**Petrol six-rotor spraying drone**

**Who needs it and why**
- Spraying contractors and growers with steep, wet or terraced land that tractors can't enter. They want a large load and refuelling in minutes, without waiting for drive batteries to charge.
- Each aircraft is built to a single customer's order, about 50 a year.

**What it must do**
- Carry 45 kg of spray liquid and spray a full load in 12 minutes or less.
- Feed the spray at 4 bar. Anything under pressure must stand 6 bar.
- Fly for an hour on one filling of petrol.
- Hold its heading in wind when fully laden.
- Still be able to land if one engine stops.

**Size and mass**
- In flight: no more than 3.2 m across the turning rotors.
- On the road: stands on a trailer bed 2.5 m wide.
- Empty, with spray gear: 68.5 kg. At take-off: no more than 160 kg.

**Landing and field use**
- Laden landings at up to 2 g.
- At least 70 mm of clearance over stubble, apart from the landing gear.
- Rain, dust, petrol and spray chemicals.

**Safety**
- A controller reset, or the loss of one electrical supply, must not stop the engines.
- A separate radio link must be able to stop them all.
- Nobody reaches over or through a propeller to start an engine.

**Must fit**
- Our hand-held ground starter: 17 mm hexagon socket, 24.2 mm across, on a 250 mm bar.
- Standard G1/8 flat-fan spray tips.

**Cost and making**
- Works cost of no more than 30,000 euros each.
- Our trade is small two-stroke engines and light aluminium frames. We have no carbon lay-up and no pressure die casting.

**Design reasoning**

**What the brief asks of each rotor**

At the 160 kg limit the aircraft weighs 1,570 N. Six rotors must lift this with enough in hand to steer. After a failure four must hold it, because the engine opposite the dead one has to be throttled back.

**1. Six engines, each driving its own propeller**

- One large engine with belts or shafts to six rotors would need gearboxes and variable pitch, and one failure would bring everything down. Six engines with fixed-pitch propellers need neither.
- Each is a 183 cc flat twin (54 mm bore, 40 mm stroke) giving at most 16 N m at 6,000 rpm. I estimate 430 N of thrust from an 860 mm propeller.
- Six give 6 × 430 × cos 10° = 2,540 N, 1.6 times the limit weight. Four give 1,690 N, or 1,630 N after the 4% lost to wash on the arms: 1.04 times.
- At the expected 145 kg each rotor carries 241 N. About 4,580 rpm gives that and 4% more, for the wash that strikes the arms. It takes 16 × (4,580/6,000)² = 9.3 N m, against 14 N m continuous.
- A single-cylinder engine would shake the arm with its whole piston force. Here the pistons move against each other.

**2. Rotor circle set by trailer and floor**

- The hubs stand 1,000 mm from the centre, and the turning discs span 2.86 m. That is too wide for the trailer, so the arms fold down at 735 mm.
- With the blades level, the folded aircraft is about 2.24 m wide, and the plug caps hang about 120 mm above the floor.
- Hubs at 1,100 mm would allow larger propellers, but the caps would hang at 20 mm. Moving the hinge out as well would take the width to about 2.45 m, with no room for lashings.

**3. A hinge that thrust closes**

- The hinge pin lies 42 mm below the arm's axis, so lift presses the two sleeves' end faces together. With the hinge on top, the lock would carry the thrust.
- The lock plate on top holds only the weight of engine and outer arm: on the ground, in a hard landing, or in flight if that engine stops. A captive screw and a separate pin both hold it.
- The arms are 50 × 2 mm 6061 tube. The inner arm's weakest section is at an 8 mm hole, 480 mm from the centre: 430 N × 0.52 m / 2,950 mm³ = 76 MPa, under a third of yield. The hole's edge sees more, so it needs a fatigue test.

**4. Heading control by leaning the rotors**

- Propeller reaction alone gives 16 N m per rotor. Leaning each rotor 10° about its arm, left and right in turn, adds 430 × sin 10° × 1 m = 75 N m. It costs 1.5% of the lift.
- The engine runs in either sense, so one engine type serves all six places, which holds down cost. On every other arm it is turned half round, which keeps its air filter on the low side.

**5. Starting from below**

- The crank ends in a 17 mm hexagon under the engine. The arm lies in the way, so it is drilled 30 mm on the crank's axis and lined with a guide of 26.5 mm bore.
- The 24.2 mm socket goes up through the guide. Hands stay outside the discs only with a floor stand, which has still to be designed. Six recoil starters would add mass.
- An engine that stops in flight can't be restarted.

**6. Air pressure for the spray**

- A pump needs 4 bar × 4.6 l/min = 31 W of hydraulic power, or about 100 W electrical. At 7.4 V that is 14 A, more than everything else on board.
- A 300 bar air bottle with a regulator drives the liquid instead. It holds about 290 litres of air, and one load takes 245, so it is recharged at every refill. The vessel holds about 50 litres.
- At 6 bar its 2 mm wall carries 0.6 × 144 / 2 = 43 MPa, against at least 65 MPa for welded 5052.
- It empties through a dip tube at the top, so no outlet or hose hangs beneath it. The straps clear the floor by 79 mm.
- Vessel and fuel tank lie near the centre, so emptying them hardly shifts the balance.

**7. Body and landing gear from sheet and tube**

- Two aluminium plates, 64 mm apart, hold the arms in 24 clamp halves. Carbon plates would be lighter, but we can't lay them up.
- The landing gear is welded 6061 tube: hoops 25 × 4 mm, skids 25 × 3 mm, stays 1.5 mm thick. The thick hoops allow for metal softened by welding.
- It has no spring, so a laden touchdown must be at 0.3 m/s or less. The controller's landing speed has still to be set to that.

**8. Electrics that fail with the engines running**

- Two lithium packs feed each arm through separate diodes. Each ignition stays on until something earths it: the controller for one engine, the safety switch or the separate stop receiver for all six.
- The stop receiver has two diodes, a fuse and a converter of its own. On the controller's 5 V converter it would go dead along with the controller, and the engines would run on.
- The draw is 6 × 1.3 + 1.8 = 9.6 A, so 24 Ah lasts 2.5 hours.
- The controller stands on gel mounts tuned to about 17 Hz. The engines turn at 76 Hz in a hover.
- A fuel hose and a loom run inside each arm. Coils beyond the hinge give the slack that folding takes up.

**How it is made**

The cost aim and 300 engines a year favour bar, tube and sheet over dedicated casting dies.

- *Milled from 6061:* crankcases, sleeves, yokes, clamps.
- *Turned:* cylinders and heads from 6061, propeller hubs from 7075. The cylinder bores are plated.
- *Hardened and ground:* rods and the crank's centre web, in 16MnCr5.
- *Gravity die cast, then turned:* pistons, whose inside is costly to mill from solid.
- *Laser-cut 5052:* tray, deck, engine plates, avionics tray, battery shelf.
- *Bent, coped and welded:* landing gear.
- *Moulded:* ASA shell, thermoformed; HDPE tank, rotationally moulded.
- *Bought:* propellers, carburettors, ignitions, servos, bearings, controller, radio, batteries, valve, air bottle.

**Order of assembly**

1. Weld the landing gear; hang the vessel, then fit lance, valve and main battery.
2. Bolt on the tray, lay in the inner arms and bolt the deck over them.
3. Fit tank, straps and electronics.
4. Fit inner sleeves and braces, then the outer arms with yokes and starter guides.
5. Press each crank together in a jig, build the engine round it, and set it on its mounts.
6. Close the shell and fit the propellers last.

For service, four thumb screws release the shell, and both packs unplug outside it.

**Check against the brief**

| Target | Verdict |
|---|---|
| 45 kg of liquid | Met by volume and estimated thrust; flight to be tested |
| Full load in 12 min | To be tested: 45 / 4.6 = 9.8 min before hose losses |
| 4 bar feed, 6 bar proof | Feed missed for now: the regulator is set to 4 bar, but 1.4 m of 6 mm hose loses about 0.2 bar, so it must be set higher by the measured loss. Proof to be tested: the vessel's wall carries 43 MPa at 6 bar |
| One hour's flight | To be tested: 27 kW at 0.5 kg/kWh burns 13.4 kg/h, and 29 litres hold about 21 kg |
| Heading when laden | To be tested |
| Landing with one engine out | To be tested; 1.04 times the limit weight on four engines, which leaves little for steering. Each then gives 15.4 N m, over its continuous 14; if the bench shows that it can't for long enough, take-off mass must come down |
| 3.2 m in flight | Met, 2.86 m |
| 2.5 m trailer | Met, about 2.24 m with blades level |
| 68.5 kg empty | Missed: about 78 kg before the hinge dampers are added, as the engines' housings and the arms' joints are cut from solid aluminium. Will the buyer accept this, with take-off still under 160 kg? If not, these parts need thinner gravity castings, whose saving and die costs must be worked out |
| 160 kg at take-off | Met by estimate, 145 kg before the hinge dampers, with 15 kg left for them |
| 2 g landing | To be tested |
| 70 mm clearance | Met, 79 mm |
| Weather, petrol, chemicals | Missed for now: petrol attacks the ASA shell and copper sprays corrode bare aluminium, so the shell needs a fuel-proof coat, and the wetted aluminium a lining; then to be tested |
| Controller reset or lost supply | Met by the circuit; to be proved on the ground. The small pack alone lasts 4 Ah / 9.6 A = 25 minutes, so land at once |
| Separate radio stop | Met by the circuit: the receiver's own feed works on if the controller's 5 V converter or the spray valve's line fails; to be proved on the ground |
| Starting clear of the propeller | Missed: the starter goes in from underneath, but has to be drawn out below a turning disc, so it needs a floor stand with a long handle that, from outside the discs, switches it and lowers it along the crank's 10° lean, left or right |
| Ground starter, G1/8 tips | Sizes met: 17 mm hexagon, 24.2 mm socket in a 26.5 mm guide, 110 mm of reach from a 250 mm bar, nozzle tapped G1/8. Three engines turn each way, so our starter must reverse; to be confirmed |
| 50 a year | Processes chosen for it; labour not costed |
| 30,000 euros | Not costed; parts and labour must be priced before release. One engine type, cut stock and standard bought parts serve it |

Some trade-offs stay with the user. The electronics' packs need charging after 2.5 hours, and the air bottle after every load. Folding saves only 0.6 m of width. Nothing brakes the fold, so the engine's weight is lowered by hand. If it slips it can crush a hand or foot, so each hinge needs a damper sized for the outer arm's weight, which adds to the empty mass. The unsprung gear relies on the controller's landing speed. Engine life still has to be proved on the bench.

The model that follows doesn't yet have these changes:

- *Hinge dampers and starter stand:* no release without them.
- *Shell coat, lining and higher regulator setting:* due before the spray tests.
- *Lighter castings:* only if the buyer holds to 68.5 kg; release waits for that answer.

design.py (build123d, millimetres) builds the pieces and their assembly, and ends with product, the parts list, where each made piece names the folder of its shop programs. Its other words: bodies: what moves as one, the first standing still; joins: how the copies of a body hold; joints: a tree, each at 0 in the pose drawn; stops: copies that meet at the end of a range; loops: pins that close a linkage; cables: drawn only; order: each copy with the way it comes from, and how far; show: about six seconds of the product at work; yearly: how many are made in a year; spec: the ratings, loads, sizes and flows of such a product; drives: what moves each axis; tools: tool points with their payload; balances: it walks, flies, swims or balances. Part 1 of 4:

FILE: design.py
"""Petrol hexacopter for spraying: six canted two-stroke flat twins on folding arms."""

import functools
import math
from typing import NamedTuple

from build123d import *


# ---------------------------------------------------------------- layout
ARMS = range(6)
FIRST_ARM, ARM_STEP = 30, 60
ARM_Z, ROTOR_R, FOLD_R = 600, 1000, 735
CANT = 10  # the rotors lean left and right in turn, for yaw control
ENGINE_UP = 140  # from the arm's axis to the middle of the crankcase
LEAD_IN = 0.5
PITCH = {3: 0.5, 4: 0.7, 5: 0.8, 6: 1.0, 8: 1.25, 10: 1.5}  # ISO metric coarse
CLEAR = {3: 3.4, 4: 4.5, 5: 5.5, 6: 6.6, 8: 9.0}

# ---------------------------------------------------------------- crank drive, 183 cc
BORE, THROW, ROD_L, STAGGER = 54, 20, 76, 12
CRANK_AT, PROP_AT = (30, 23, 30, 30, 32, 30), 60  # each crank from top dead centre; the propeller from its crank
WEB_R, WEB_Z0, WEB_Z1, WEB_BOSS_R, CENTRE_WEB_T = 36, 18.5, 33.5, 16, 11
WEB_FLANK, WEB_WAIST_X, WEB_WEIGHT_X, WEB_BLEND = 16.5, -6, -20, 8
CRANKPIN_D, CRANKPIN_SEAT, CRANKPIN_FILLET = 20, 19.93, 0.5  # the nose web's seat holds 300 N m dry; both cylinders, firing together, give 168
BEARING_D, BEARING_OD, BEARING_W, BEARING_RING, END_FLOAT = 20, 42, 12, 27, 0.2  # 6004, open, C4; the tail bearing has the float
JOURNAL_D, BEARING_SEAT, SHOULDER_D, BEARING_Z = 20.01, 41.97, 26, 35  # k5 on the shaft; the case is shrunk on over retaining compound for 180 C, which holds the rings when it runs hot
SEAL_OD, SEAL_W, SEAL_Z, TAIL_SEAL_Z = 35, 7, 60, 48
DOG_FLATS, DOG_Z0, DOG_Z1 = 17, 59, 71  # ISO 272 hexagon under the engine, for the socket of a ground starter, which comes up through the arm
TAPER, TAPER_Z0, TAPER_Z1, TAPER_D = 0.1, 70, 94, 19.8
NUT_M, NUT_PITCH, NUT_H, NUT_Z, RELIEF_D, PILOT_Z0, PILOT_Z1, PILOT_D = 12, 1.25, 12, 97, 10.2, 113, 122, 10
HUB_WASHER = (13, 24, 3)  # EN 14399-6, hardened; the nut is tightened to 70 N m, which draws the hub about 0.9 further onto its dry taper
KEY_W, KEY_L, KEY_Z, KEY_FLOOR, KEYWAY_TO = 4, 16, 83, 6.8, 11  # DIN 6885 A, the size that DIN 1448 gives a 1:10 taper of 20
ROD_W, SMALL_END_W, SHANK_T, BIG_END_R, SMALL_END_R, SHANK_W, ROD_BLEND, ROD_FILLET, OIL_D = 12, 17, 6, 17, 13.5, 13, 6, 0.5, 4
BIG_NEEDLE, SMALL_NEEDLE, NEEDLE_PLAY = (20, 26, 12), (15, 19, 17), 0.02  # cages that run straight in the rod's hardened eyes
PISTON_D, RING_LAND_D, TOP_LAND_D, TAPER_FROM = 53.9, 53.7, 53.6, -4  # with the ring land at 270 C in a barrel at 170 C, 0.2 of play is left
CROWN, SKIRT, CROWN_T, PISTON_ROOM_R, SKIRT_R = 26, 17.5, 8, 22.5, 24  # the skirt clears the other cylinder's big end, and covers the exhaust port
PIN_BOSS_W, PIN_BOSS_GAP, PISTON_CORNER = 22, 18.2, 4.2
RING_Z, RING_T, RING_GROOVE_W, RING_ROOT_R = 20.5, 1.45, 1.5, 24.5
PEG_D, PEG_SEAT, PEG_L, PEG_TIP_R, PEG_AT = 2, 1.98, 6, 25.8, 145  # keeps the ring's gap on the land between a transfer channel and the boost channel
WRIST_D, WRIST_L, WRIST_BORE, WRIST_SEAT = 15, 44, 10, 15.02
CLIP_AT, CLIP_GROOVE_D, CLIP_GROOVE_W = 22.1, 15.7, 1.1  # DIN 472, 15 x 1

# ---------------------------------------------------------------- crankcase
CASE_X, CASE_Y, CASE_Z, CASE_CORNER = 44, 43, 50, 6
CHAMBER_R, CHAMBER_Z, MOUTH_D, MOUTH_FLOOR = 38, 34.5, 68, 30
NOSE_R, NOSE_Z, NOSE_HOLE_D, TAIL_BOSS_R, TAIL_BOSS_Z = 25, 70, 24, 22, 57
CASE_SCREW, CASE_SCREW_Z, DOWEL, MOUNT_SCREW = (25, 36), 35, (36, 38.5), 36
DOWEL_D, DOWEL_SLIP_D = 4, 4.03  # fast in the lower half, a slip fit in the upper
INLET_W, INLET_H, INLET_FLANGE_W, INLET_SCREW = 40, 2 * CHAMBER_Z, 48, (15.5, 41)
PULSE_X, PULSE_Z, PULSE_BARB_X = 33.5, 16, 12  # the crankcase's pulses work the carburettor's fuel pump
SENSOR_R, SENSOR_SIDE, ADVANCE = 21.3, -90, 28
GASKET_T = 0.5

# ---------------------------------------------------------------- cylinder: z runs out from the crank's axis, x toward the exhaust
PLATING = 0.04  # electroless nickel with silicon carbide, which grows evenly and brings the honed bore to its size
BARE_BORE = BORE + 2 * PLATING
SPIGOT_D, SPIGOT_Z, FOOT_Z, FOOT_T, FOOT_W, FOOT_CORNER, FOOT_SCREW = 67.8, 38.5, CASE_X + GASKET_T, 7, 76, 12, (26, 32)
FIN_Z, FIN_T, FIN_PITCH = 57, 1.5, 5.5
FINS = [(34.5, 47)] * 4 + [(40, 50)] + [(47, 50)] * 4 + [(41, 50)] + [(31.5, 50)] * 3  # root below the fin, tip; the exhaust's face is solid from the fourth fin to the tenth
BARREL_Z = FIN_Z + (len(FINS) - 1) * FIN_PITCH + FIN_T
HEAD_R, HEAD_FLANGE_Z, HEAD_FIN, HEAD_Z, HEAD_SCREW_R, HEAD_SCREWS = 42, 133.5, (22.5, 30), 146, 36, 6
HEAD_SPIGOT_D, SQUISH_Z, DOME_R, DOME_TOP_R, DOME_Z = 53.9, 123, 20, 11, 133
PLUG_M, PLUG_PITCH, PLUG_Z, PLUG_WELL_D, PROBE_AT = 10, 1, 142, 24, 18
TRANSFER_W, TRANSFER_R, TRANSFER_Z, TRANSFERS_AT, TRANSFER_AIM = 16, 32, 92.5, (70, 112), 30  # a bridged pair on each side, aimed away from the exhaust
BOOST_D, BOOST_Z, BOOST_RISE = 20, 86, 60  # the channel opposite the exhaust, whose roof throws the charge upward
PORT_Z, PORT_W, PORT_H, PORT_CORNER, PAD_X, PAD_H, EXHAUST_SCREW = 89.5, 22, 16, 6, 37, 38, 21.5
ACCESS_D = 9.5

# ---------------------------------------------------------------- silencer
CAN_X, CAN_Z, CAN_D, CAN_WALL, CAN_LOW, CAN_HIGH, LID_T = 87, 85, 60, 1.5, -32, 65, 1.5
FLANGE_T, FLANGE_R, FLANGE_EAR_R = 3, 15.5, 6.5
HEADER_D, HEADER_WALL, HEADER_X0, HEADER_X1 = 25, 1.5, 38, 75
TAILPIPE_D, TAILPIPE_WALL, TAILPIPE_UP, TAILPIPE_X0, TAILPIPE_X1 = 30, 1.5, 46, 105, 160
KEY_TUBE_D, KEY_TUBE_WALL, KEY_TUBE_L = 12, 1, 64  # each exhaust bolt and its key pass through the can
SLIP = 0.1  # play of a tube in a laser-cut hole

# ---------------------------------------------------------------- hub and propeller
HUB_Z0, HUB_Z1, HUB_NECK_D, HUB_BODY_D, HUB_BODY_Z, HUB_FLANGE_Z, HUB_WELL_D = 72, 115, 32, 48, 91, 109, 26
WASHER_D, WASHER_T, PROP_PCD, PROP_BOLTS, MAGNET_Z = 58, 5, 35, 6, 77
PROP_HUB_D, PROP_HUB_T = 62, 24
BLADE = [(12, 26, -26, 0, 16), (45, 27, -29, 8, 18), (80, 32, -38, 17, 15), (120, 33, -42, 19, 11), (170, 31, -39, 16, 9), (225, 29, -34, 12.5, 7.5),
         (280, 27, -28, 10.5, 6), (335, 24, -22, 8.5, 5), (385, 21, -18, 7, 4), (412, 14, -16, 6.5, 3), (430, 2, -14, 6, 1.5)]  # radius, leading and trailing edge, angle, thickness
AEROFOIL = [(1, -0.04), (0.7, -0.3), (0.35, -0.42), (0.08, -0.3), (0, 0), (0.08, 0.38), (0.35, 0.58), (0.7, 0.38), (1, 0.04)]

# ---------------------------------------------------------------- inlet and throttle
REED_PLATE_Y, REED_PLATE_T, REED_WINDOW, REED_WINDOW_X, REED_WINDOW_Z = CASE_Y + GASKET_T, 5, (13.5, 26), 9.25, -6
REED, REED_T, REED_SCREW, REED_ROOT, STOP_T, STOP_BEND_R, STOP_ANGLE = (35, 44), 0.25, (9, 17), 11, 1, 2, 8
MANIFOLD_Y, MANIFOLD_T, MANIFOLD_W, MANIFOLD_BOSS_R, CHANNEL_W, CHANNEL_DEEP, CHANNEL_TOP = REED_PLATE_Y + REED_PLATE_T + GASKET_T, 23, 27, 5.5, 21, 20, 9
MANIFOLD_BLEND, MANIFOLD_FACE_Y, PLENUM_W = 4.2, MANIFOLD_Y + MANIFOLD_T, 38
CARB_Y, CARB_Z, CARB_L, CARB_W, CARB_BORE, CARB_SCREW, CARB_SPIGOT_D, CARB_SPIGOT_L = MANIFOLD_FACE_Y + GASKET_T, -115, 41, 48, 21, (17.5, -9), 28, 22
CARB_FLANGE_D = 30  # its two screws lie on a line through the bore, one over and one under the throttle shaft
FILTER_Y, FILTER_D, FILTER_WALL, FILTER_L, FILTER_NECK_D, FILTER_NECK_L, FILTER_SHOULDER, FOAM_L = 119, 52, 1.5, 136, 37, 16, 30, 30
THROTTLE_Y, SERVO_Z, LEVER_L, LEVER_X, IDLE, THROTTLE_TURN = 95, -50, 16, -45.5, 10, 75
BRACKET_X, BRACKET_T, BRACKET_Z0, BRACKET_Z1, BRACKET_TO = -29, 3, -71, -9, 111
SERVO_L, SERVO_W, SERVO_EARS, SERVO_HOLES, SERVO_MID = 40.4, 20, 54.5, (49.5, 10), 10.1  # standard hobby servo
LINK_T, LINK_W, LINK_EYE_D = 5, 9, 4.2

# ---------------------------------------------------------------- engine mount
ISOLATOR, ISOLATOR_D, ISOLATOR_NECK_D, ISOLATOR_T, ENGINE_PLATE_T, EAR_R = (42, 57), 24, 16, 8, 5, 15
YOKE_T, YOKE_R, YOKE_SIDE, YOKE_HORN_W, YOKE_BLEND = 12, 31, 34, 16, 5.5
ISOLATOR_WASHER = (6.6, 22, 2)  # ISO 7094: wider than the plate's hole, so the engine stays on if the rubber fails
YOKE_TOP = ENGINE_UP - CASE_Z - ENGINE_PLATE_T - ISOLATOR_T - ISOLATOR_WASHER[2]
IGNITION, IGNITION_Z = (68, 44, 40), 14

# ---------------------------------------------------------------- the starter's way through the arm, on the crank's axis
GUIDE_HOLE, GUIDE_D, GUIDE_BORE, GUIDE_L = 30, 29.8, 26.5, 54  # passes a 17 mm socket to ISO 2725-1
GUIDE_FLANGE_D, GUIDE_FLANGE_T, GUIDE_FUNNEL = 38, 4, 3
GUIDE_GROOVE_Z, GUIDE_GROOVE_D, GUIDE_GROOVE_W, GUIDE_CLIP_D, GUIDE_CLIP_T, GUIDE_CLIP_GAP = 50, 28.6, 1.6, 34.2, 1.5, 4.2  # DIN 471, 30 x 1.5
BYPASS_X, BYPASS_Y, SERVO_LEAD_X = 8, 19, -28  # hose and loom pass the guide on either side; the servo's lead keeps clear of its mouth

# ---------------------------------------------------------------- arms
ARM_D, ARM_WALL, ARM_END_D, ARM_SEAT = 50, 2, 49.7, 49.74  # the tubes are skimmed where sleeves and yokes sit
ARM_ROOT_R, ARM_PAST_ROTOR = 255, 58
SLEEVE_D, SLEEVE_BORE, INNER_L, INNER_SOCKET, OUTER_L, OUTER_SOCKET = 58, 44, 115, 65, 45, 41
SLEEVE_TOP, SLEEVE_TOP_W, SLEEVE_FLOOR = 34, 30, -32
RIB_W, RIB_LOW, RIB_BLEND, SLIT_W, PINCH_Z, INNER_PINCH, OUTER_PINCH, SLIT_ROOT = 24, -43, 9.5, 5, -36.5, (-104, -80), 35, 18
HINGE_Z, KNUCKLE_R, FORK_W, FORK_GAP, FORK_BACK, HEEL, PIVOT_D, BUSH_OD, FOLD = -42, 9, 39.8, 24.2, 20, 13, 8, 11, 90
LUG_ROUND, HEEL_ROUND, PIVOT_L = 4, 10, 40  # ISO 7379 shoulder screw
LOCK_X, LOCK_T, LOCK_SCREWS, LOCK_END, LOCK_TURNS = -103, 6, (14, 32), 41, 9
FERRULE_D, FERRULE_H, LOCK_NECK_D, INSERT_M, INSERT_L = 9, 10, 4.6, 10, 8  # the lock screw is captive in the plate, and runs in steel
EYE_X, EYE_D, EYE_W, EYE_L, EYE_WINDOW, SAFETY_PIN_D, SAFETY_PIN_OUT = -58, 14, 7, 20, (44, 13), 6, 35  # a second lock, which carries the arm while the screw is turned
PIN_NOTCH = 2  # the safety pin lies this deep in the lock plate, and holds it by its pull
BRACE_D, BRACE_WALL, BRACE_AT, BRACE_FLAT, BRACE_HOLE_AT, BRACE_DRAIN = 20, 1, (-35, 19.5), 34, 10, 65
ANTENNA_R, SADDLE_D, SADDLE_LOW, SADDLE_TOP, ANTENNA_D, ANTENNA_H, ANTENNA_HOLE = 480, 46, 12, 32, 34, 50, 8

# ---------------------------------------------------------------- centre frame
CLAMP_W, CLAMP_H, CLAMP_GAP, CLAMP_BOLT = 74, 32, 1, 31
INNER_CLAMP, OUTER_CLAMP = (265, 281, 273), (383, 405, 389)  # radius of the inner face, the outer face and the bolts
TRAY_T, TRAY_BEND_R, TRAY_FLAT, TRAY_CORNER_R, TRAY_WALL_L, TRAY_WALL_TOP = 2, 2, 363, 400, 326, 652
TRAY_Z, DECK_Z = ARM_Z - CLAMP_H - TRAY_T, ARM_Z + CLAMP_H
DECK_T, DECK_FLAT, DECK_CORNER_R = 2.5, 357, 395
DECK_TOP = DECK_Z + DECK_T
WELL_GAP, WINDOW_R, WINDOW_D, LOOM_NOTCH, HOSE_WINDOW_X = 5, 305, 60, (198, 200), -218
DAMPER_XS, DAMPER_Y, DAMPER_H, AVIONICS, AVIONICS_X, AVIONICS_T = (215, 325), 118, 15, (136, 264), 270, 3
AVIONICS_TOP = DECK_TOP + DAMPER_H + AVIONICS_T
BOARD, BOARD_Y, BOARD_T, BOARD_HOLES, STANDOFF_H = (116, 124), 66, 1.6, (106, 76), 8
CONTROLLER, CONTROLLER_Y, RADIO, RADIO_Y, BACKUP, BACKUP_Y = (86, 56, 22), -34, (72, 50, 24), -98, (104, 42, 26), -312
BACKUP_SCREW, SOCKET, SOCKET_Y, STOP_RECEIVER, STOP_RECEIVER_Y = 42, (8, 18, 9), 30, (60, 36, 18), -238
ARM_RANKS = (0, 1, 2, 2, 1, 0)  # how far forward each arm is
BOARD_PLUGS = {**{f"arm {k + 1}": (28 * (rank - 1), 28 if k < 3 else -28) for k, rank in enumerate(ARM_RANKS)},
               "main": (0, 50), "backup": (22, 50), "switch": (-22, 50), "stop": (-40, 50), "valve": (-36, -52), "lamp": (-24, -52), "controller": (4, -54)}
LOOM_Z, BEND_RADII = 702, 3.3
COIL_R, COIL_FROM, COIL_PITCH, COIL_TURNS = 14, 800, 80, 2  # slack in each outer arm: 55 mm or more, of which the fold takes 45
FUEL_BLOCK, FUEL_BLOCK_X, FUEL_BLOCK_SCREW = (26, 84, 56), -280, 50

# ---------------------------------------------------------------- shell
SHELL_FLAT, SHELL_CORNER_R, SHELL_BLEND, SHELL_DRAFT, SHELL_EDGE, SHELL_WALL, SHELL_TOP = 365, 400, 30, 4, 10, 2, 760
ROOF_ALONG = [(-390, 39), (-325, 28), (-260, 16), (-195, 5), (-130, 0), (-65, 0), (0, 0), (65, 0), (130, 0), (195, 0), (260, 0), (325, 2), (390, 6)]  # x, fall
ROOF_ACROSS = [(0, 0), (70, 0), (140, 0), (210, 4), (280, 28), (350, 60), (420, 96)]  # y, fall
RIDGE = [(-340, 78, 7, -33), (-280, 116, 7, -14), (-220, 143, 8, -1), (-160, 164, 11, 8), (-100, 180, 17, 13), (-40, 189, 23, 16), (20, 192, 25, 17), (80, 190, 23, 16),
         (140, 182, 17, 13), (200, 169, 10, 9), (260, 156, 7, 4), (320, 142, 7, -3)]  # x, y of the crest, width of its flat, height over the roof's level top
RIDGE_INNER, RIDGE_OUTER, RIDGE_DEEP, CREASE_R = 13.5, 42, 26, 10
SPINE_CREASE, SPINE_RAMP, SPINE_DEEP, TAIL_CREASE, TAIL_RAMP = -165, 14, 12, 180, 4.5  # its tails run out into the roof
SPINE, SPINE_H, SPINE_SLOPE = [(-205, 88), (-165, 94), (-80, 104), (0, 104), (120, 92), (232, 77), (232, 69), (140, 64), (20, 49), (8, 38)], 4, 32
CAP_X, CAP_SEAT_Z, CAP_SEAT_R, CAP_SEAT_SLOPE, CAP_D, CAP_H, CAP_FLUTES = -265, 731, 63, 45, 108, 40, 24
GNSS, GNSS_X, GNSS_SCREW, GNSS_HOLE, SWITCH_X, SWITCH_M, SWITCH_HOLE = (68, 100, 22), 172, 36, 16, 100, 12, 12.2
GNSS_GASKET_T, GNSS_LEAD_X = 1.5, 188
SHELL_RIM, SHELL_SCREW_Z, SHELL_SCREW_SIDES = DECK_Z + 0.5, 643, (60, 120, 240, 300)

# ---------------------------------------------------------------- fuel tank, 29 litres
TANK, TANK_CORNER, TANK_EDGE, TANK_BLEND, TANK_WALL, TANK_TOP = (340, 400), 40, 15, 5, 3, 722  # one flat roof over body and nose, so that all air reaches the cap's vent
TANK_RIB_XS, TANK_RIB_FLOOR, TANK_RIB_DEEP, TANK_RIB_SLOPE = (-45, 45), 12, 6, 30
TANK_BEAD, TANK_BEAD_AT = (50, 32), (60, 135)  # short beads stiffen floor and roof; petrol and air pass round their ends
TANK_NOSE_X, TANK_NOSE_W, TANK_NOSE_Z0 = -346, 300, 642
SUMP, SUMP_CORNER, SUMP_DEEP, SUMP_SLOPE = (200, 110), 45, 40, 25  # a well of 0.5 litres between the rails keeps the tap covered when the aircraft tilts
NECK_D, NECK_PITCH, NECK_H, NECK_FLANGE, NECK_SPIGOT_D, FILL_D, SENDER_Y, TANK_PORT_D, STEM_D = 80, 3, 39, (88, 3), 62, 56, -120, 16, 10
NECK_DIP, NECK_VENT_D = 8, 2.5  # the spigot's edge is the full mark, and leaves 0.9 litres for the petrol to swell into
STRAP_X, STRAP_W, STRAP_T, STRAP_BEND_R, STRAP_EAR = 118, 20, 1, 2, 26
SPONGE_T, SPONGE_SQUEEZED, RAIL_PAD_T, NECK_SEAL_D, BUFFER_Y, BUFFER_L = 10, 7, 3, 130, 130, 40  # the sponge takes up the moulding's scatter

# ---------------------------------------------------------------- undercarriage
GEAR_D, GEAR_BEND_R, STAY_D, COPE_SHORT = 25, 75, 20, 6
HOOP_WALL, SKID_WALL, STAY_WALL = 4, 3, 1.5  # for a laden landing at about 2 g on metal that the welds have softened
FOOT_D, FOOT_L, FOOT_X = 31, 36, 520
SKID_Y, SKID_Z, SKID_STRAIGHT, SKID_RISE, SKID_TIP = 510, FOOT_D / 2, 548, 30, 56
HOOP_X, HOOP_Y, HOOP_Z, LEG_X = 315, 440, 530, 403
KNEE_X, KNEE_Y, UPPER_RAIL_Y, LOWER_RAIL_Y, CROSS_Z, CROSS_W = 430, 195, 350, 283, 385, 20
POST_D, POST_Y, POST_WASHER = 22, 110, (8.4, 24, 2)  # ISO 7093
LADDER_X, LADDER_Y, LADDER_W, LADDER_WALL = 532, 79, 16, 1.5
LADDER_TOP = HOOP_Z - GEAR_D / 2
LADDER_Z = LADDER_TOP - LADDER_W / 2
TANK_FLOOR = LADDER_TOP + RAIL_PAD_T
BATTERY, BATTERY_X, BATTERY_SCREW, SHELF_T = (150, 122, 42), -420, (60, 45), 2
LAMP, WHIP_X = (11, 52, 14), -385
CLIP_YS = (-420, -255, 255, 420)

# ---------------------------------------------------------------- spray gear: air at 4 bar drives the liquid from the vessel through the valve to the lance
VESSEL_R, VESSEL_L, VESSEL_WALL, PAD_T, PAD_SQUEEZE, SLING_BOLT = 145, 590, 2, 6, 1.2, 163
BLOCK_W, BLOCK_T, BLOCK_X = 25, 6, VESSEL_R + 13.8  # backs each ear of the vessel's straps up to its bend
BOTTLE_D, BOTTLE_BACK, BOTTLE_SHOULDER, BOTTLE_TIP, BOTTLE_CLAMP_X, BOTTLE_RISE = 90, -150, 70, 170, 60, 58  # compressed air
VESSEL_Z = CROSS_Z - CROSS_W / 2 - PAD_T + PAD_SQUEEZE - VESSEL_R
BOSS_D, BOSS_H, BOSS_SINK, BOSS_M, BOSS_PITCH, FILLER_Y, OUTLET_Y = 44, 18, 5, 36, 2, -150, 150
STOP_LUG, LUG_PLAY, DIP_CLEAR = (60, 18, 5), 1, 5
LANCE_D, LANCE_WALL, LANCE_Z, LANCE_TIP, LANCE_BACK, NOZZLE_L, NOZZLE_BORE = 16, 3, 505, -1165, -190, 16, 7
TIP_L, TIP_THREAD, TIP_PITCH, TIP_CORE, TIP_IN, TIP_BORE = 10, 9.73, 0.907, 8.8, 7, 2  # G1/8, as on standard flat-fan tips
COLLAR_D, COLLAR_L, COLLAR_XS = 25, 30, (-388, -235)
LANCE_Y = LADDER_Y + COLLAR_D / 2
VALVE_X, VALVE_Y, VALVE_BRACKET_W, VALVE_BRACKET_H, VALVE_BRACKET_T, VALVE_SCREW = 382, 338, 70, 34, 4, 22

X, Y, Z = Vector(1, 0, 0), Vector(0, 1, 0), Vector(0, 0, 1)
BOTH = (1, -1)
STAND = (Align.CENTER, Align.CENTER, Align.MIN)
HANG = (Align.CENTER, Align.CENTER, Align.MAX)


def sin(a):
    return math.sin(math.radians(a))


def cos(a):
    return math.cos(math.radians(a))


def tan(a):
    return math.tan(math.radians(a))


def polar(r, a):
    return r * cos(a), r * sin(a)


def corners(x, y):
    return [(x, y), (-x, y), (-x, -y), (x, -y)]


def mirrored(half):
    """A whole outline from the half at positive x."""
    return [*half, *[(-x, y) for x, y in reversed(half)]]


def facing(at, way, x=None):
    """The place at a point whose z axis looks that way."""
    return Plane(origin=Vector(at), z_dir=Vector(way), x_dir=x).location


def way_of(place, way=Z):
    return (place * Pos(way)).position - place.position


class Bore(NamedTuple):
    """A drilled hole; with "tap" it is threaded to tap_depth, with "ream" reamed."""

    at: tuple
    along: Vector
    d: float
    depth: float
    tap: float = 0
    tap_depth: float = 0
    ream: bool = False
    blind: bool = False


def tapped(at, along, m, depth, pitch=None):
    pitch = pitch or PITCH[m]
    return Bore(at, along, round(m - pitch, 1), depth + 2.5 * pitch, m, depth, blind=True)


def tapped_through(at, along, m, depth, pitch=None):
    return Bore(at, along, round(m - (pitch or PITCH[m]), 1), depth, m, depth)


def drill(bores):
    """Takes the holes out of the piece that is being built."""
    sizes = {}
    for b in bores:
        for size in {(b.d, b.depth), (b.tap, b.tap_depth)} if b.tap_depth < b.depth else {(b.tap, b.tap_depth)}:
            sizes.setdefault(size, []).append(facing(b.at, b.along))
    for (d, depth), places in sorted(sizes.items()):
        if d:
            with Locations(*places):
                Cylinder(d / 2, depth, align=STAND, mode=Mode.SUBTRACT)


def seat(at, along, d, depth):
    """A bored seat with its lead-in."""
    with Locations(facing(at, along)):
        Cylinder(d / 2, depth, align=STAND, mode=Mode.SUBTRACT)
        Cone(d / 2 + LEAD_IN, d / 2, LEAD_IN, align=STAND, mode=Mode.SUBTRACT)


def turned(profile):
    with BuildPart() as part:
        with BuildSketch(Plane.XZ):
            Polygon(*profile, align=None)
        revolve(axis=Axis.Z)
    return part.part


def plate(outline, t, bores=()):
    with BuildPart() as part:
        extrude(outline, amount=t, dir=Z)
        drill(bores)
    return part.part


def tube(d, wall, length, bores=()):
    with BuildPart() as part:
        with BuildSketch():
            Circle(d / 2)
            Circle(d / 2 - wall, mode=Mode.SUBTRACT)
        extrude(amount=length)
        drill(bores)
    return part.part


def square_tube(w, wall, length, bores=()):
    with BuildPart() as part:
        with BuildSketch():
            RectangleRounded(w, w, wall)
            Rectangle(w - 2 * wall, w - 2 * wall, mode=Mode.SUBTRACT)
        extrude(amount=length)
        drill(bores)
    return part.part


def pin_profile(d, length, bore=0):
    r = d / 2
    return [(bore / 2, 0), (r - LEAD_IN, 0), (r, LEAD_IN), (r, length - LEAD_IN), (r - LEAD_IN, length), (bore / 2, length)]


def inside_corners(builder):
    """The re-entrant corners of an outline, where a cutter leaves its radius."""
    face = builder.faces()[0]
    found = []
    for v in face.outer_wire().vertices():
        around = [Vector(v) + Vector(*polar(0.3, a + 7)) for a in range(0, 360, 15)]
        if sum(face.is_inside(p) for p in around) > 13:
            found.append(v)
    return found


# ================================================================ crank drive
def shaft_radius(z):
    return (TAPER_D - TAPER * (z - TAPER_Z0)) / 2


WEB_PROFILE = [(0, WEB_Z0), (WEB_R, WEB_Z0), (WEB_R, WEB_Z1), (SHOULDER_D / 2, WEB_Z1), (SHOULDER_D / 2, BEARING_Z), (JOURNAL_D / 2, BEARING_Z)]
TAIL_SHAFT = [*WEB_PROFILE, (JOURNAL_D / 2, DOG_Z1 - 2), (JOURNAL_D / 2 - 2, DOG_Z1), (0, DOG_Z1)]
NOSE_SHAFT = [*WEB_PROFILE, (JOURNAL_D / 2, TAPER_Z0 - 1), (TAPER_D / 2, TAPER_Z0), (shaft_radius(TAPER_Z1), TAPER_Z1), (RELIEF_D / 2, TAPER_Z1), (RELIEF_D / 2, NUT_Z),
              (NUT_M / 2, NUT_Z), (NUT_M / 2, PILOT_Z0 - 1), (PILOT_D / 2 - 0.03, PILOT_Z0), (PILOT_D / 2 - 0.03, PILOT_Z1 - 1), (PILOT_D / 2 - 1, PILOT_Z1), (0, PILOT_Z1)]


def crank_half(profile):
    """A turned shaft whose web is cut away beside the crankpin, which leaves the counterweight."""
    with BuildPart() as part:
        add(turned(profile))
        with BuildSketch(Plane.XY.offset(WEB_Z0)) as flanks:
            past = WEB_R + 2
            Polygon((WEB_WEIGHT_X, past), (WEB_WAIST_X, WEB_FLANK), (past, WEB_FLANK), (past, past), align=None)
            fillet(flanks.vertices().sort_by_distance((WEB_WAIST_X, WEB_FLANK))[0], WEB_BLEND)
            mirror(about=Plane.XZ)
        extrude(amount=WEB_Z1 - WEB_Z0, dir=Z, mode=Mode.SUBTRACT)
        seat((THROW, 0, WEB_Z0), Z, CRANKPIN_SEAT, BEARING_Z - WEB_Z0)
    return part.part


def make_nose_shaft():
    with BuildPart() as part:
        add(crank_half(NOSE_SHAFT))
        with BuildSketch(Plane.YZ.offset(-KEY_FLOOR)):
            with Locations((0, KEY_Z)):
                SlotOverall(KEY_L, KEY_W, rotation=90)
        extrude(amount=-KEY_W, mode=Mode.SUBTRACT)
    return part.part


def make_tail_shaft():
    with BuildPart() as part:
        add(crank_half(TAIL_SHAFT))
        with BuildSketch(Plane.XY.offset(DOG_Z0)):
            Circle(JOURNAL_D)
            RegularPolygon(DOG_FLATS / 2, 6, major_radius=False, mode=Mode.SUBTRACT)
        extrude(amount=DOG_Z1 - DOG_Z0, mode=Mode.SUBTRACT)
    return part.part


def make_centre_web():
    """The middle of the crank, in one piece with both crankpins, on whose ends the two shafts are pressed."""
    with BuildPart() as part:
        with BuildSketch():
            SlotCenterToCenter(2 * THROW, 2 * WEB_BOSS_R)
        extrude(amount=CENTRE_WEB_T / 2, both=True)
        for s in BOTH:
            with BuildSketch():
                with Locations((s * THROW, 0)):
                    Circle(CRANKPIN_D / 2)
            extrude(amount=s * WEB_Z1)
        fillet([e for face in part.faces().filter_by(Plane.XY) for wire in face.inner_wires() for e in wire.edges()], CRANKPIN_FILLET)
        levels = part.edges().group_by(Axis.Z)
        chamfer(levels[0] + levels[-1], LEAD_IN)
    return part.part


WRIST_PIN = pin_profile(WRIST_D, WRIST_L, WRIST_BORE)


def make_wrist_pin():
    return turned(WRIST_PIN)


ROD_EYES = [(0, BIG_END_R, ROD_W, BIG_NEEDLE[1] + NEEDLE_PLAY), (ROD_L, SMALL_END_R, SMALL_END_W, SMALL_NEEDLE[1] + NEEDLE_PLAY)]  # x, radius, width, raceway
OIL_BORES = [*[Bore((*polar(BIG_END_R, s * 120), 0), -Vector(polar(1, s * 120)), OIL_D, 6) for s in BOTH], Bore((ROD_L + SMALL_END_R, 0, 0), -X, OIL_D, 6)]


def make_connecting_rod():
    with BuildPart() as part:
        with BuildSketch() as outline:
            Circle(BIG_END_R)
            Rectangle(ROD_L, SHANK_W, align=(Align.MIN, Align.CENTER))
            with Locations((ROD_L, 0)):
                Circle(SMALL_END_R)
            fillet(inside_corners(outline), ROD_BLEND)
        extrude(amount=SHANK_T / 2, both=True)
        for x, r, width, _ in ROD_EYES:
            with Locations((x, 0)):
                Cylinder(r - 2 * ROD_FILLET, width)
        fillet([e for face in part.faces().filter_by(Plane.XY) for wire in face.inner_wires() for e in wire.edges()], ROD_FILLET)
        for x, _, width, raceway in ROD_EYES:
            seat((x, 0, width / 2), -Z, raceway, width)
        drill(OIL_BORES)
    return part.part


PISTON = [(0, CROWN), (TOP_LAND_D / 2, CROWN), (TOP_LAND_D / 2, RING_Z + RING_GROOVE_W), (RING_ROOT_R, RING_Z + RING_GROOVE_W), (RING_ROOT_R, RING_Z), (RING_LAND_D / 2, RING_Z),
          (PISTON_D / 2, TAPER_FROM), (PISTON_D / 2, LEAD_IN - SKIRT), (PISTON_D / 2 - LEAD_IN, -SKIRT), (SKIRT_R, -SKIRT), (SKIRT_R, -PIN_BOSS_W / 2), (0, -PIN_BOSS_W / 2)]
PEG_WAY = Vector(polar(1, PEG_AT))
PEG = facing(PEG_WAY * (PEG_TIP_R - PEG_L) + Z * (RING_Z + RING_GROOVE_W / 2), PEG_WAY)
PEG_BORE = Bore(PEG.position + PEG_WAY * (BORE / 2 - PEG_TIP_R + PEG_L), -PEG_WAY, PEG_SEAT, BORE / 2 - PEG_TIP_R + PEG_L, ream=True, blind=True)


def make_piston():
    with BuildPart() as part:
        add(turned(PISTON))
        with BuildSketch(Plane.XY.offset(-PIN_BOSS_W / 2)) as room:
            Circle(PISTON_ROOM_R)
            with Locations(*[(0, s * (PIN_BOSS_GAP + BORE) / 2) for s in BOTH]):
                Rectangle(PIN_BOSS_W, BORE, mode=Mode.SUBTRACT)
            fillet([v for v in room.vertices() if abs(v.Y) > PIN_BOSS_GAP], PISTON_CORNER)
        extrude(amount=PIN_BOSS_W / 2 + CROWN - CROWN_T, mode=Mode.SUBTRACT)
        drill([Bore((0, -BORE / 2, 0), Y, WRIST_SEAT, BORE), PEG_BORE])
        drill([Bore((0, s * CLIP_AT, 0), s * Y, CLIP_GROOVE_D, CLIP_GROOVE_W) for s in BOTH])
    return part.part


# ================================================================ crankcase: both halves lie with the joint face on z = 0
def case_bores(side):
    """The jig-drilled holes of the upper (1) or the lower (-1) half."""
    bores = [tapped((s * CASE_X, y * FOOT_SCREW[0], s * STAGGER + FOOT_SCREW[1]), -s * X, 5, 10) for s in BOTH for y in BOTH]
    bores += [tapped((s * INLET_SCREW[0], CASE_Y, INLET_SCREW[1]), -Y, 5, 12) for s in BOTH]
    if side < 0:
        bores += [tapped((x, y, 0), Z, 5, 12) for x, y in corners(*CASE_SCREW)]
        return bores + [tapped((x, y, CASE_Z), -Z, 6, 13) for x, y in corners(MOUNT_SCREW, MOUNT_SCREW)]
    bores += [Bore((x, y, 0), Z, CLEAR[5], CASE_SCREW_Z + 2) for x, y in corners(*CASE_SCREW)]
    bores += [tapped_through((PULSE_X, CASE_Y, PULSE_Z), -Y, 5, 11)]
    return bores + [tapped((*polar(SENSOR_R, SENSOR_SIDE + s * ADVANCE), NOSE_Z), -Z, 3, 7) for s in BOTH]


def case_dowels(side):
    return [Bore((s * side * DOWEL[0], s * DOWEL[1], 0), Z, DOWEL_SLIP_D if side > 0 else DOWEL_D, 9, ream=True, blind=True) for s in BOTH]


def case_half(side):
    with BuildPart() as part:
        with BuildSketch():
            RectangleRounded(2 * CASE_X, 2 * CASE_Y, CASE_CORNER)
        extrude(amount=CASE_Z)
        if side > 0:
            Cylinder(NOSE_R, NOSE_Z, align=STAND)
            seat((0, 0, CHAMBER_Z), Z, BEARING_SEAT, BEARING_Z + 2 * BEARING_W - CHAMBER_Z)
            Cylinder(SEAL_OD / 2, SEAL_Z + SEAL_W, align=STAND, mode=Mode.SUBTRACT)
            drill([Bore((x, y, CASE_SCREW_Z), Z, ACCESS_D, CASE_Z) for x, y in corners(*CASE_SCREW)])
        else:
            Cylinder(TAIL_BOSS_R, TAIL_BOSS_Z, align=STAND)
            seat((0, 0, CHAMBER_Z), Z, BEARING_SEAT, BEARING_Z + BEARING_W + END_FLOAT - CHAMBER_Z)
            Cylinder(SEAL_OD / 2, TAIL_SEAL_Z + SEAL_W, align=STAND, mode=Mode.SUBTRACT)
        Cylinder(NOSE_HOLE_D / 2, NOSE_Z, align=STAND, mode=Mode.SUBTRACT)
        Cylinder(CHAMBER_R, CHAMBER_Z, align=STAND, mode=Mode.SUBTRACT)
        Box(INLET_W, CASE_Y, INLET_H / 2, align=(Align.CENTER, Align.MIN, Align.MIN), mode=Mode.SUBTRACT)
        drill([Bore((s * CASE_X, 0, s * STAGGER), -s * X, MOUTH_D, CASE_X - MOUTH_FLOOR) for s in BOTH])
        drill(case_bores(side) + case_dowels(side))
    return part.part


def make_upper_crankcase():
    return case_half(1)


def make_lower_crankcase():
    return case_half(-1)


# ================================================================ cylinder
FOOT_R = math.hypot(*[FOOT_W / 2 - FOOT_CORNER] * 2) + FOOT_CORNER + 1
FIN_ZS = [FIN_Z + k * FIN_PITCH for k in range(len(FINS))]
CYLINDER_BORE = [(BARE_BORE / 2, BARREL_Z), (BARE_BORE / 2, SPIGOT_Z + 2), (BARE_BORE / 2 + 1, SPIGOT_Z)]
HEAD_HOLES = [polar(HEAD_SCREW_R, 360 / HEAD_SCREWS * (k + 0.5)) for k in range(HEAD_SCREWS)]
BAND_Z = FIN_ZS[-4] + FIN_T  # the head's screws pass the last three fins and bite here
FOOT_BORES = [Bore((x, y, FOOT_Z), Z, CLEAR[5], FOOT_T) for x, y in corners(*FOOT_SCREW)]
FIN_BORES = [*[Bore((x, y, BARREL_Z), -Z, ACCESS_D, BARREL_Z - FIN_Z) for x, y in corners(*FOOT_SCREW)], *[Bore((x, y, BARREL_Z), -Z, CLEAR[5], BARREL_Z - FIN_ZS[-3]) for x, y in HEAD_HOLES],
             *[tapped((x, y, BAND_Z), -Z, 5, 11) for x, y in HEAD_HOLES]]
EXHAUST_BORES = [tapped((PAD_X, s * EXHAUST_SCREW, PORT_Z), -X, 5, 10) for s in BOTH]
TRANSFERS = [(Vector(polar(TRANSFER_R - TRANSFER_W / 2, s * a)), 180 + s * (a - TRANSFER_AIM)) for s in BOTH for a in TRANSFERS_AT]  # the middle of each channel, and its aim
BOOST_X = BOOST_D / 2 - TRANSFER_R


def transfer_channel():
    """An open channel along the bore, whose arched roof turns the charge along x and eases the ring past."""
    r = TRANSFER_W / 2
    with BuildPart() as part:
        with BuildSketch(Plane.YZ) as half:
            with BuildLine():
                Polyline((0, TRANSFER_Z), (0, SPIGOT_Z), (r, SPIGOT_Z), (r, TRANSFER_Z - r))
                CenterArc((0, TRANSFER_Z - r), r, 0, 90)
            make_face()
        revolve(axis=Axis.Z, revolution_arc=180)
        extrude(half.sketch + half.sketch.mirror(Plane.XZ), amount=TRANSFER_W, dir=X)
    return part.part


def make_cylinder():
    outside = [(SPIGOT_D / 2 - LEAD_IN, SPIGOT_Z), (SPIGOT_D / 2, SPIGOT_Z + LEAD_IN), (SPIGOT_D / 2, FOOT_Z), (FOOT_R, FOOT_Z), (FOOT_R, FOOT_Z + FOOT_T)]
    for z, (root, tip) in zip(FIN_ZS, FINS):
        outside += [(root, outside[-1][1]), (root, z), (tip, z), (tip, z + FIN_T)]
    with BuildPart() as part:
        add(turned([*CYLINDER_BORE, *outside]))
        with BuildSketch(Plane.XY.offset(FOOT_Z)):
            Circle(FOOT_R + 1)
            RectangleRounded(FOOT_W, FOOT_W, FOOT_CORNER, mode=Mode.SUBTRACT)
        extrude(amount=FOOT_T, mode=Mode.SUBTRACT)
        with Locations(*[Pos(at) * Rot(0, 0, aim) for at, aim in TRANSFERS]):
            add(transfer_channel(), mode=Mode.SUBTRACT)
        with Locations((BOOST_X, 0)):
            add(turned([(0, SPIGOT_Z), (BOOST_D / 2, SPIGOT_Z), (BOOST_D / 2, BOOST_Z), (0, BOOST_Z + BOOST_D / 2 * tan(BOOST_RISE))]), mode=Mode.SUBTRACT)
        with Locations((PAD_X, 0, PORT_Z)):
            Box(BORE, 2 * BORE, PAD_H, align=(Align.MIN, Align.CENTER, Align.CENTER), mode=Mode.SUBTRACT)
        with BuildSketch(Plane.YZ):
            with Locations((0, PORT_Z)):
                RectangleRounded(PORT_W, PORT_H, PORT_CORNER)
        extrude(amount=PAD_X, mode=Mode.SUBTRACT)
        drill(FOOT_BORES + FIN_BORES + EXHAUST_BORES)
    return part.part


HEAD_FACE_Z, HEAD_FIN_Z = BARREL_Z + GASKET_T, HEAD_FLANGE_Z + FIN_PITCH - FIN_T
HEAD_GROOVES = [(HEAD_FLANGE_Z, HEAD_FIN_Z), (HEAD_FIN_Z + FIN_T, HEAD_FIN_Z + FIN_PITCH)]
HEAD = [(0, DOME_Z), (DOME_TOP_R, DOME_Z), (DOME_R, SQUISH_Z), (HEAD_SPIGOT_D / 2 - LEAD_IN, SQUISH_Z), (HEAD_SPIGOT_D / 2, SQUISH_Z + LEAD_IN), (HEAD_SPIGOT_D / 2, HEAD_FACE_Z),
        (HEAD_R, HEAD_FACE_Z), (HEAD_R, HEAD_FLANGE_Z), (HEAD_FIN[1], HEAD_FLANGE_Z), (HEAD_FIN[1], HEAD_Z), (PLUG_WELL_D / 2, HEAD_Z), (PLUG_WELL_D / 2, PLUG_Z), (0, PLUG_Z)]
HEAD_BORES = [*[Bore((x, y, HEAD_FLANGE_Z), -Z, CLEAR[5], HEAD_FLANGE_Z - HEAD_FACE_Z) for x, y in HEAD_HOLES],
              tapped_through((0, 0, PLUG_Z), -Z, PLUG_M, PLUG_Z - DOME_Z, PLUG_PITCH), tapped((0, -PROBE_AT, HEAD_Z), -Z, 4, 6)]


def make_cylinder_head():
    with BuildPart() as part:
        add(turned(HEAD))
        for z0, z1 in HEAD_GROOVES:
            with BuildSketch(Plane.XY.offset(z0)):
                Circle(HEAD_R)
                Circle(HEAD_FIN[0], mode=Mode.SUBTRACT)
            extrude(amount=z1 - z0, mode=Mode.SUBTRACT)
        drill(HEAD_BORES)
    return part.part


def make_head_gasket():
    with BuildSketch() as outline:
        Circle(FINS[-1][0])
        Circle(BORE / 2 + 0.2, mode=Mode.SUBTRACT)
    return plate(outline.sketch, GASKET_T)


def make_foot_gasket():
    with BuildSketch() as outline:
        RectangleRounded(FOOT_W, FOOT_W, FOOT_CORNER)
        Circle(MOUTH_D / 2 + 0.2, mode=Mode.SUBTRACT)
    return plate(outline.sketch, GASKET_T, [Bore((x, y, 0), Z, CLEAR[5], GASKET_T) for x, y in corners(*FOOT_SCREW)])


# ================================================================ silencer
def exhaust_outline(hole):
    flank = math.degrees(math.acos((FLANGE_R - FLANGE_EAR_R) / EXHAUST_SCREW))
    (x0, y0), (x1, y1) = polar(FLANGE_R, flank), polar(FLANGE_EAR_R, flank)
    with BuildSketch() as outline:
        Circle(FLANGE_R)
        Polygon(*mirrored([(x0, -y0), (EXHAUST_SCREW + x1, -y1), (EXHAUST_SCREW + x1, y1), (x0, y0)]), align=None)
        with GridLocations(2 * EXHAUST_SCREW, 0, 2, 1):
            Circle(FLANGE_EAR_R)
            Circle(CLEAR[5] / 2, mode=Mode.SUBTRACT)
        Circle(hole / 2, mode=Mode.SUBTRACT)
    return outline.sketch


def make_exhaust_gasket():
    return plate(exhaust_outline(PORT_W + 1), GASKET_T)


def make_exhaust_flange():
    return plate(exhaust_outline(HEADER_D + SLIP), FLANGE_T)


def make_header_pipe():
    return tube(HEADER_D, HEADER_WALL, HEADER_X1 - HEADER_X0)


def make_tailpipe():
    return tube(TAILPIPE_D, TAILPIPE_WALL, TAILPIPE_X1 - TAILPIPE_X0)


CAN_BORES = [Bore((-CAN_D / 2, CAN_Z - PORT_Z, -CAN_LOW), X, HEADER_D, CAN_D / 4), Bore((CAN_D / 2, 0, TAILPIPE_UP - CAN_LOW), -X, TAILPIPE_D, CAN_D / 4),
             *[Bore((-CAN_D / 2, CAN_Z - PORT_Z, s * EXHAUST_SCREW - CAN_LOW), X, KEY_TUBE_D, CAN_D) for s in BOTH]]


def make_key_tube():
    return tube(KEY_TUBE_D, KEY_TUBE_WALL, KEY_TUBE_L)


def make_silencer_can():
    return tube(CAN_D, CAN_WALL, CAN_HIGH - CAN_LOW, CAN_BORES)


def make_silencer_lid():
    with BuildPart() as part:
        Cylinder(CAN_D / 2, LID_T, align=STAND)
    return part.part


# ================================================================ hub and propeller
HUB = [(shaft_radius(HUB_Z0), HUB_Z0), (HUB_NECK_D / 2, HUB_Z0), (HUB_NECK_D / 2, HUB_BODY_Z - 6), (HUB_BODY_D / 2, HUB_BODY_Z), (HUB_BODY_D / 2, HUB_FLANGE_Z),
       (WASHER_D / 2, HUB_FLANGE_Z), (WASHER_D / 2, HUB_Z1), (HUB_WELL_D / 2, HUB_Z1), (HUB_WELL_D / 2, NUT_Z), (shaft_radius(NUT_Z), NUT_Z)]
PROP_HOLES = [polar(PROP_PCD / 2, 360 / PROP_BOLTS * k) for k in range(PROP_BOLTS)]
HUB_BORES = [*[tapped((x, y, HUB_Z1), -Z, 5, 13) for x, y in PROP_HOLES], Bore((0, -HUB_NECK_D / 2, MAGNET_Z), Y, 4.1, 3.1, blind=True)]
WASHER = [(0, 0), (WASHER_D / 2, 0), (WASHER_D / 2, WASHER_T - 1), (WASHER_D / 2 - 1, WASHER_T), (0, WASHER_T)]

WASHER_BORES = [Bore((x, y, WASHER_T), -Z, CLEAR[5], WASHER_T) for x, y in PROP_HOLES]


def make_propeller_hub():
    with BuildPart() as part:
        add(turned(HUB))
        with Locations((0, 0, HUB_Z0)):
            Box(KEYWAY_TO, KEY_W, NUT_Z - HUB_Z0, align=(Align.MAX, Align.CENTER, Align.MIN), mode=Mode.SUBTRACT)
        drill(HUB_BORES)
    return part.part


def make_propeller_washer():
    with BuildPart() as part:
        add(turned(WASHER))
        drill(WASHER_BORES)
    return part.part


def propeller(hand):
    """hand 1 turns anticlockwise, seen from above."""
    with BuildPart() as blade:
        for r, lead, trail, angle, thick in BLADE:
            with BuildSketch(Plane.YZ.offset(r)):
                with BuildLine():
                    ys = [lead + (trail - lead) * u for u, _ in AEROFOIL]
                    foil = Spline(*[(hand * y, PROP_HUB_T / 2 + y * tan(angle) + v * thick) for y, (_, v) in zip(ys, AEROFOIL)])
                    Line(foil @ 1, foil @ 0)
                make_face()
        loft()
    with BuildPart() as part:
        Cylinder(PROP_HUB_D / 2, PROP_HUB_T, align=STAND)
        with PolarLocations(0, 2):
            add(blade.part)
        drill([Bore((0, 0, 0), Z, PILOT_D, PROP_HUB_T), *[Bore((x, y, 0), Z, CLEAR[5], PROP_HUB_T) for x, y in PROP_HOLES]])
    return part.part


def make_propeller_ccw():
    return propeller(1)


def make_propeller_cw():
    return propeller(-1)


# ================================================================ inlet: the pieces lie with their y up the engine and their z toward it
INLET_HOLES, CARB_HOLES = corners(*INLET_SCREW), [(s * CARB_SCREW[0], CARB_Z + s * CARB_SCREW[1]) for s in BOTH]
REED_HOLES = [(s * REED_SCREW[0], REED_SCREW[1]) for s in BOTH]
REED_PLATE_BORES = [*[tapped_through((x, y, 0), Z, 5, REED_PLATE_T) for x, y in CARB_HOLES], *[tapped_through((x, y, 0), Z, 3, REED_PLATE_T) for x, y in REED_HOLES],
                    *[Bore((x, y, 0), Z, CLEAR[5], REED_PLATE_T) for x, y in INLET_HOLES]]
MANIFOLD_BORES = [Bore((x, y, MANIFOLD_T), -Z, CLEAR[5], MANIFOLD_T) for x, y in INLET_HOLES + CARB_HOLES]


def inlet_flange():
    with BuildSketch() as outline:
        RectangleRounded(INLET_FLANGE_W, 2 * (INLET_SCREW[1] + MANIFOLD_BOSS_R), MANIFOLD_BOSS_R)
    return outline.sketch


def carburettor_flange():
    with BuildSketch() as outline:
        with Locations((0, CARB_Z)):
            Circle(CARB_FLANGE_D / 2)
            SlotCenterPoint((0, 0), CARB_SCREW, 2 * MANIFOLD_BOSS_R)
    return outline.sketch


def inlet_channel():
    with BuildSketch() as channel:
        with Locations((0, (CHANNEL_TOP + CARB_Z - CHANNEL_W / 2) / 2)):
            SlotOverall(CHANNEL_TOP - CARB_Z + CHANNEL_W / 2, CHANNEL_W, rotation=90)
        with Locations((0, REED_WINDOW_Z)):
            RectangleRounded(PLENUM_W, 2 * (CHANNEL_TOP - REED_WINDOW_Z), MANIFOLD_BLEND)
    return channel.sketch


def manifold_outline():
    with BuildSketch() as outline:
        add(inlet_flange())
        Rectangle(MANIFOLD_W, -CARB_Z, align=(Align.CENTER, Align.MAX))
        add(carburettor_flange())
        offset(amount=MANIFOLD_BLEND)
        offset(amount=-MANIFOLD_BLEND, mode=Mode.REPLACE)
    return outline.sketch


def make_manifold():
    with BuildPart() as part:
        extrude(manifold_outline(), amount=MANIFOLD_T)
        with BuildSketch(Plane.XY.offset(MANIFOLD_T)):
            add(inlet_channel())
            with Locations((0, REED_SCREW[1] + 11)):
                RectangleRounded(PLENUM_W, 12, MANIFOLD_BLEND)  # lightening
        extrude(amount=-CHANNEL_DEEP, mode=Mode.SUBTRACT)
        drill([Bore((0, CARB_Z, 0), Z, CARB_BORE, MANIFOLD_T), *MANIFOLD_BORES])
    return part.part


def make_reed_plate():
    with BuildSketch() as outline:
        add(manifold_outline())
        with Locations(*[(s * REED_WINDOW_X, REED_WINDOW_Z) for s in BOTH]):
            RectangleRounded(*REED_WINDOW, 3, mode=Mode.SUBTRACT)
    return plate(outline.sketch, REED_PLATE_T, REED_PLATE_BORES)


def make_inlet_gasket():
    with BuildSketch() as outline:
        add(inlet_flange())
        RectangleRounded(INLET_W, INLET_H, 1, mode=Mode.SUBTRACT)
    return plate(outline.sketch, GASKET_T, [Bore((x, y, 0), Z, CLEAR[5], GASKET_T) for x, y in INLET_HOLES])


def make_manifold_gasket():
    with BuildSketch() as outline:
        add(manifold_outline())
        add(inlet_channel(), mode=Mode.SUBTRACT)
    return plate(outline.sketch, GASKET_T, [Bore((x, y, 0), Z, CLEAR[5], GASKET_T) for x, y in INLET_HOLES + CARB_HOLES])


def make_carburettor_gasket():
    with BuildSketch() as outline:
        add(carburettor_flange())
        with Locations((0, CARB_Z)):
            Circle(CARB_BORE / 2, mode=Mode.SUBTRACT)
    return plate(outline.sketch, GASKET_T, [Bore((x, y, 0), Z, CLEAR[5], GASKET_T) for x, y in CARB_HOLES])


def make_reed():
    """Two petals."""
    with BuildSketch() as outline:
        RectangleRounded(*REED, 3)
        with Locations((0, -REED[1] / 2)):
            SlotCenterToCenter(REED[1] + 2 * REED_ROOT - 4, 1, rotation=90, mode=Mode.SUBTRACT)
    return plate(outline.sketch, REED_T, [Bore((x, y, 0), Z, CLEAR[3], REED_T) for x, y in REED_HOLES])


STOP_L = REED[1] / 2 + REED_ROOT


def make_reed_stop():
    """It lets the petals lift 4.5 mm, and keeps them off the crank."""
    with BuildPart() as part:
        with BuildSketch(Plane.YZ):
            with BuildLine():
                Line((REED[1] / 2, STOP_T / 2), (REED_ROOT, STOP_T / 2))
                bend = JernArc((REED_ROOT, STOP_T / 2), (-1, 0), STOP_BEND_R + STOP_T / 2, -STOP_ANGLE)
                PolarLine(bend @ 1, STOP_L, 180 - STOP_ANGLE)
            trace(line_width=STOP_T)
        extrude(amount=REED[0] / 2, both=True)
        drill([Bore((x, y, 0), Z, CLEAR[3], STOP_T) for x, y in REED_HOLES])
    return part.part


FILTER_CAN = [(CARB_SPIGOT_D / 2 + 0.05, 0), (FILTER_NECK_D / 2, 0), (FILTER_NECK_D / 2, FILTER_NECK_L), (FILTER_D / 2 - 3, FILTER_NECK_L + 7), (FILTER_D / 2, FILTER_SHOULDER),
              (FILTER_D / 2, FILTER_L), (FILTER_D / 2 - FILTER_WALL, FILTER_L), (FILTER_D / 2 - FILTER_WALL, FILTER_SHOULDER + 1), (CARB_SPIGOT_D / 2 + 0.05, FILTER_NECK_L + 2)]
FILTER_BORES = [tapped_through((0, -FILTER_NECK_D / 2, FILTER_NECK_L / 2), Y, 4, 6)]


def make_filter_can():
    with BuildPart() as part:
        add(turned(FILTER_CAN))
        drill(FILTER_BORES)
    return part.part


SERVO_SCREWS = [(THROTTLE_Y + y, SERVO_Z + SERVO_MID + z) for z, y in corners(SERVO_HOLES[0] / 2, SERVO_HOLES[1] / 2)]
BRACKET_BORES = [*[tapped_through((BRACKET_X, y, z), X, 3, BRACKET_T) for y, z in SERVO_SCREWS],
                 *[Bore((s * INLET_SCREW[0], MANIFOLD_FACE_Y, -INLET_SCREW[1]), Y, CLEAR[5], BRACKET_T) for s in BOTH]]
BRACKET_END = INLET_SCREW[0] + 8


def make_servo_bracket():
    x, y, t = BRACKET_X, MANIFOLD_FACE_Y, BRACKET_T
    with BuildPart() as part:
        with BuildSketch(Plane.XY.offset(BRACKET_Z0)) as section:
            Polygon((x, y), (BRACKET_END, y), (BRACKET_END, y + t), (x + t, y + t), (x + t, BRACKET_TO), (x, BRACKET_TO), align=None)
            fillet(section.vertices().sort_by_distance((x + t, y + t))[0], t)
            fillet(section.vertices().sort_by_distance((x, y))[0], 2 * t)
        extrude(amount=BRACKET_Z1 - BRACKET_Z0)
        with Locations((x, THROTTLE_Y, SERVO_Z + SERVO_MID)):
            Box(3 * t, SERVO_W + 0.6, SERVO_L + 0.6, mode=Mode.SUBTRACT)
        drill(BRACKET_BORES)
    return part.part


LINK_BORES = [Bore((x, 0, LINK_T), -Z, LINK_EYE_D, LINK_T) for x in (0, SERVO_Z - CARB_Z)]


def make_throttle_link():
    with BuildSketch() as outline:
        with Locations(((SERVO_Z - CARB_Z) / 2, 0)):
            SlotCenterToCenter(SERVO_Z - CARB_Z, LINK_W)
    return plate(outline.sketch, LINK_T, LINK_BORES)


# ================================================================ engine mount
def make_engine_plate():
    with BuildSketch() as outline:
        Rectangle(2 * CASE_X, 2 * CASE_Y - 2)
        with GridLocations(2 * ISOLATOR[0], 0, 2, 1):
            SlotCenterToCenter(2 * ISOLATOR[1], 2 * EAR_R, rotation=90)
        with GridLocations(2 * (ISOLATOR[0] + EAR_R), 0, 2, 1):
            SlotCenterToCenter(2 * 22, 2 * 12, rotation=90, mode=Mode.SUBTRACT)  # clears the lower cylinder's fins
        fillet(inside_corners(outline), 3)
        Circle(NOSE_R, mode=Mode.SUBTRACT)
        with Locations(*corners(*ISOLATOR)):
            Circle(ISOLATOR_NECK_D / 2, mode=Mode.SUBTRACT)
        with Locations(*corners(MOUNT_SCREW, MOUNT_SCREW)):
            Circle(CLEAR[6] / 2, mode=Mode.SUBTRACT)
    return plate(outline.sketch, ENGINE_PLATE_T)


def pinch_bores(x):
    """A clearance hole and a thread across a slit rib."""
    cheek = (RIB_W - SLIT_W) / 2
    return [Bore((x, RIB_W / 2, PINCH_Z), -Y, CLEAR[5], cheek), tapped_through((x, -RIB_W / 2, PINCH_Z), Y, 5, cheek)]


YOKE_BORES = [*pinch_bores(0), *[tapped((0, s * ISOLATOR[1], YOKE_TOP), -Z, 6, 17) for s in BOTH],
              tapped_through((0, 0, SLEEVE_TOP), -Z, 5, SLEEVE_TOP - ARM_D / 2 + 1), tapped((0, -YOKE_SIDE, IGNITION_Z), Y, 4, 8)]
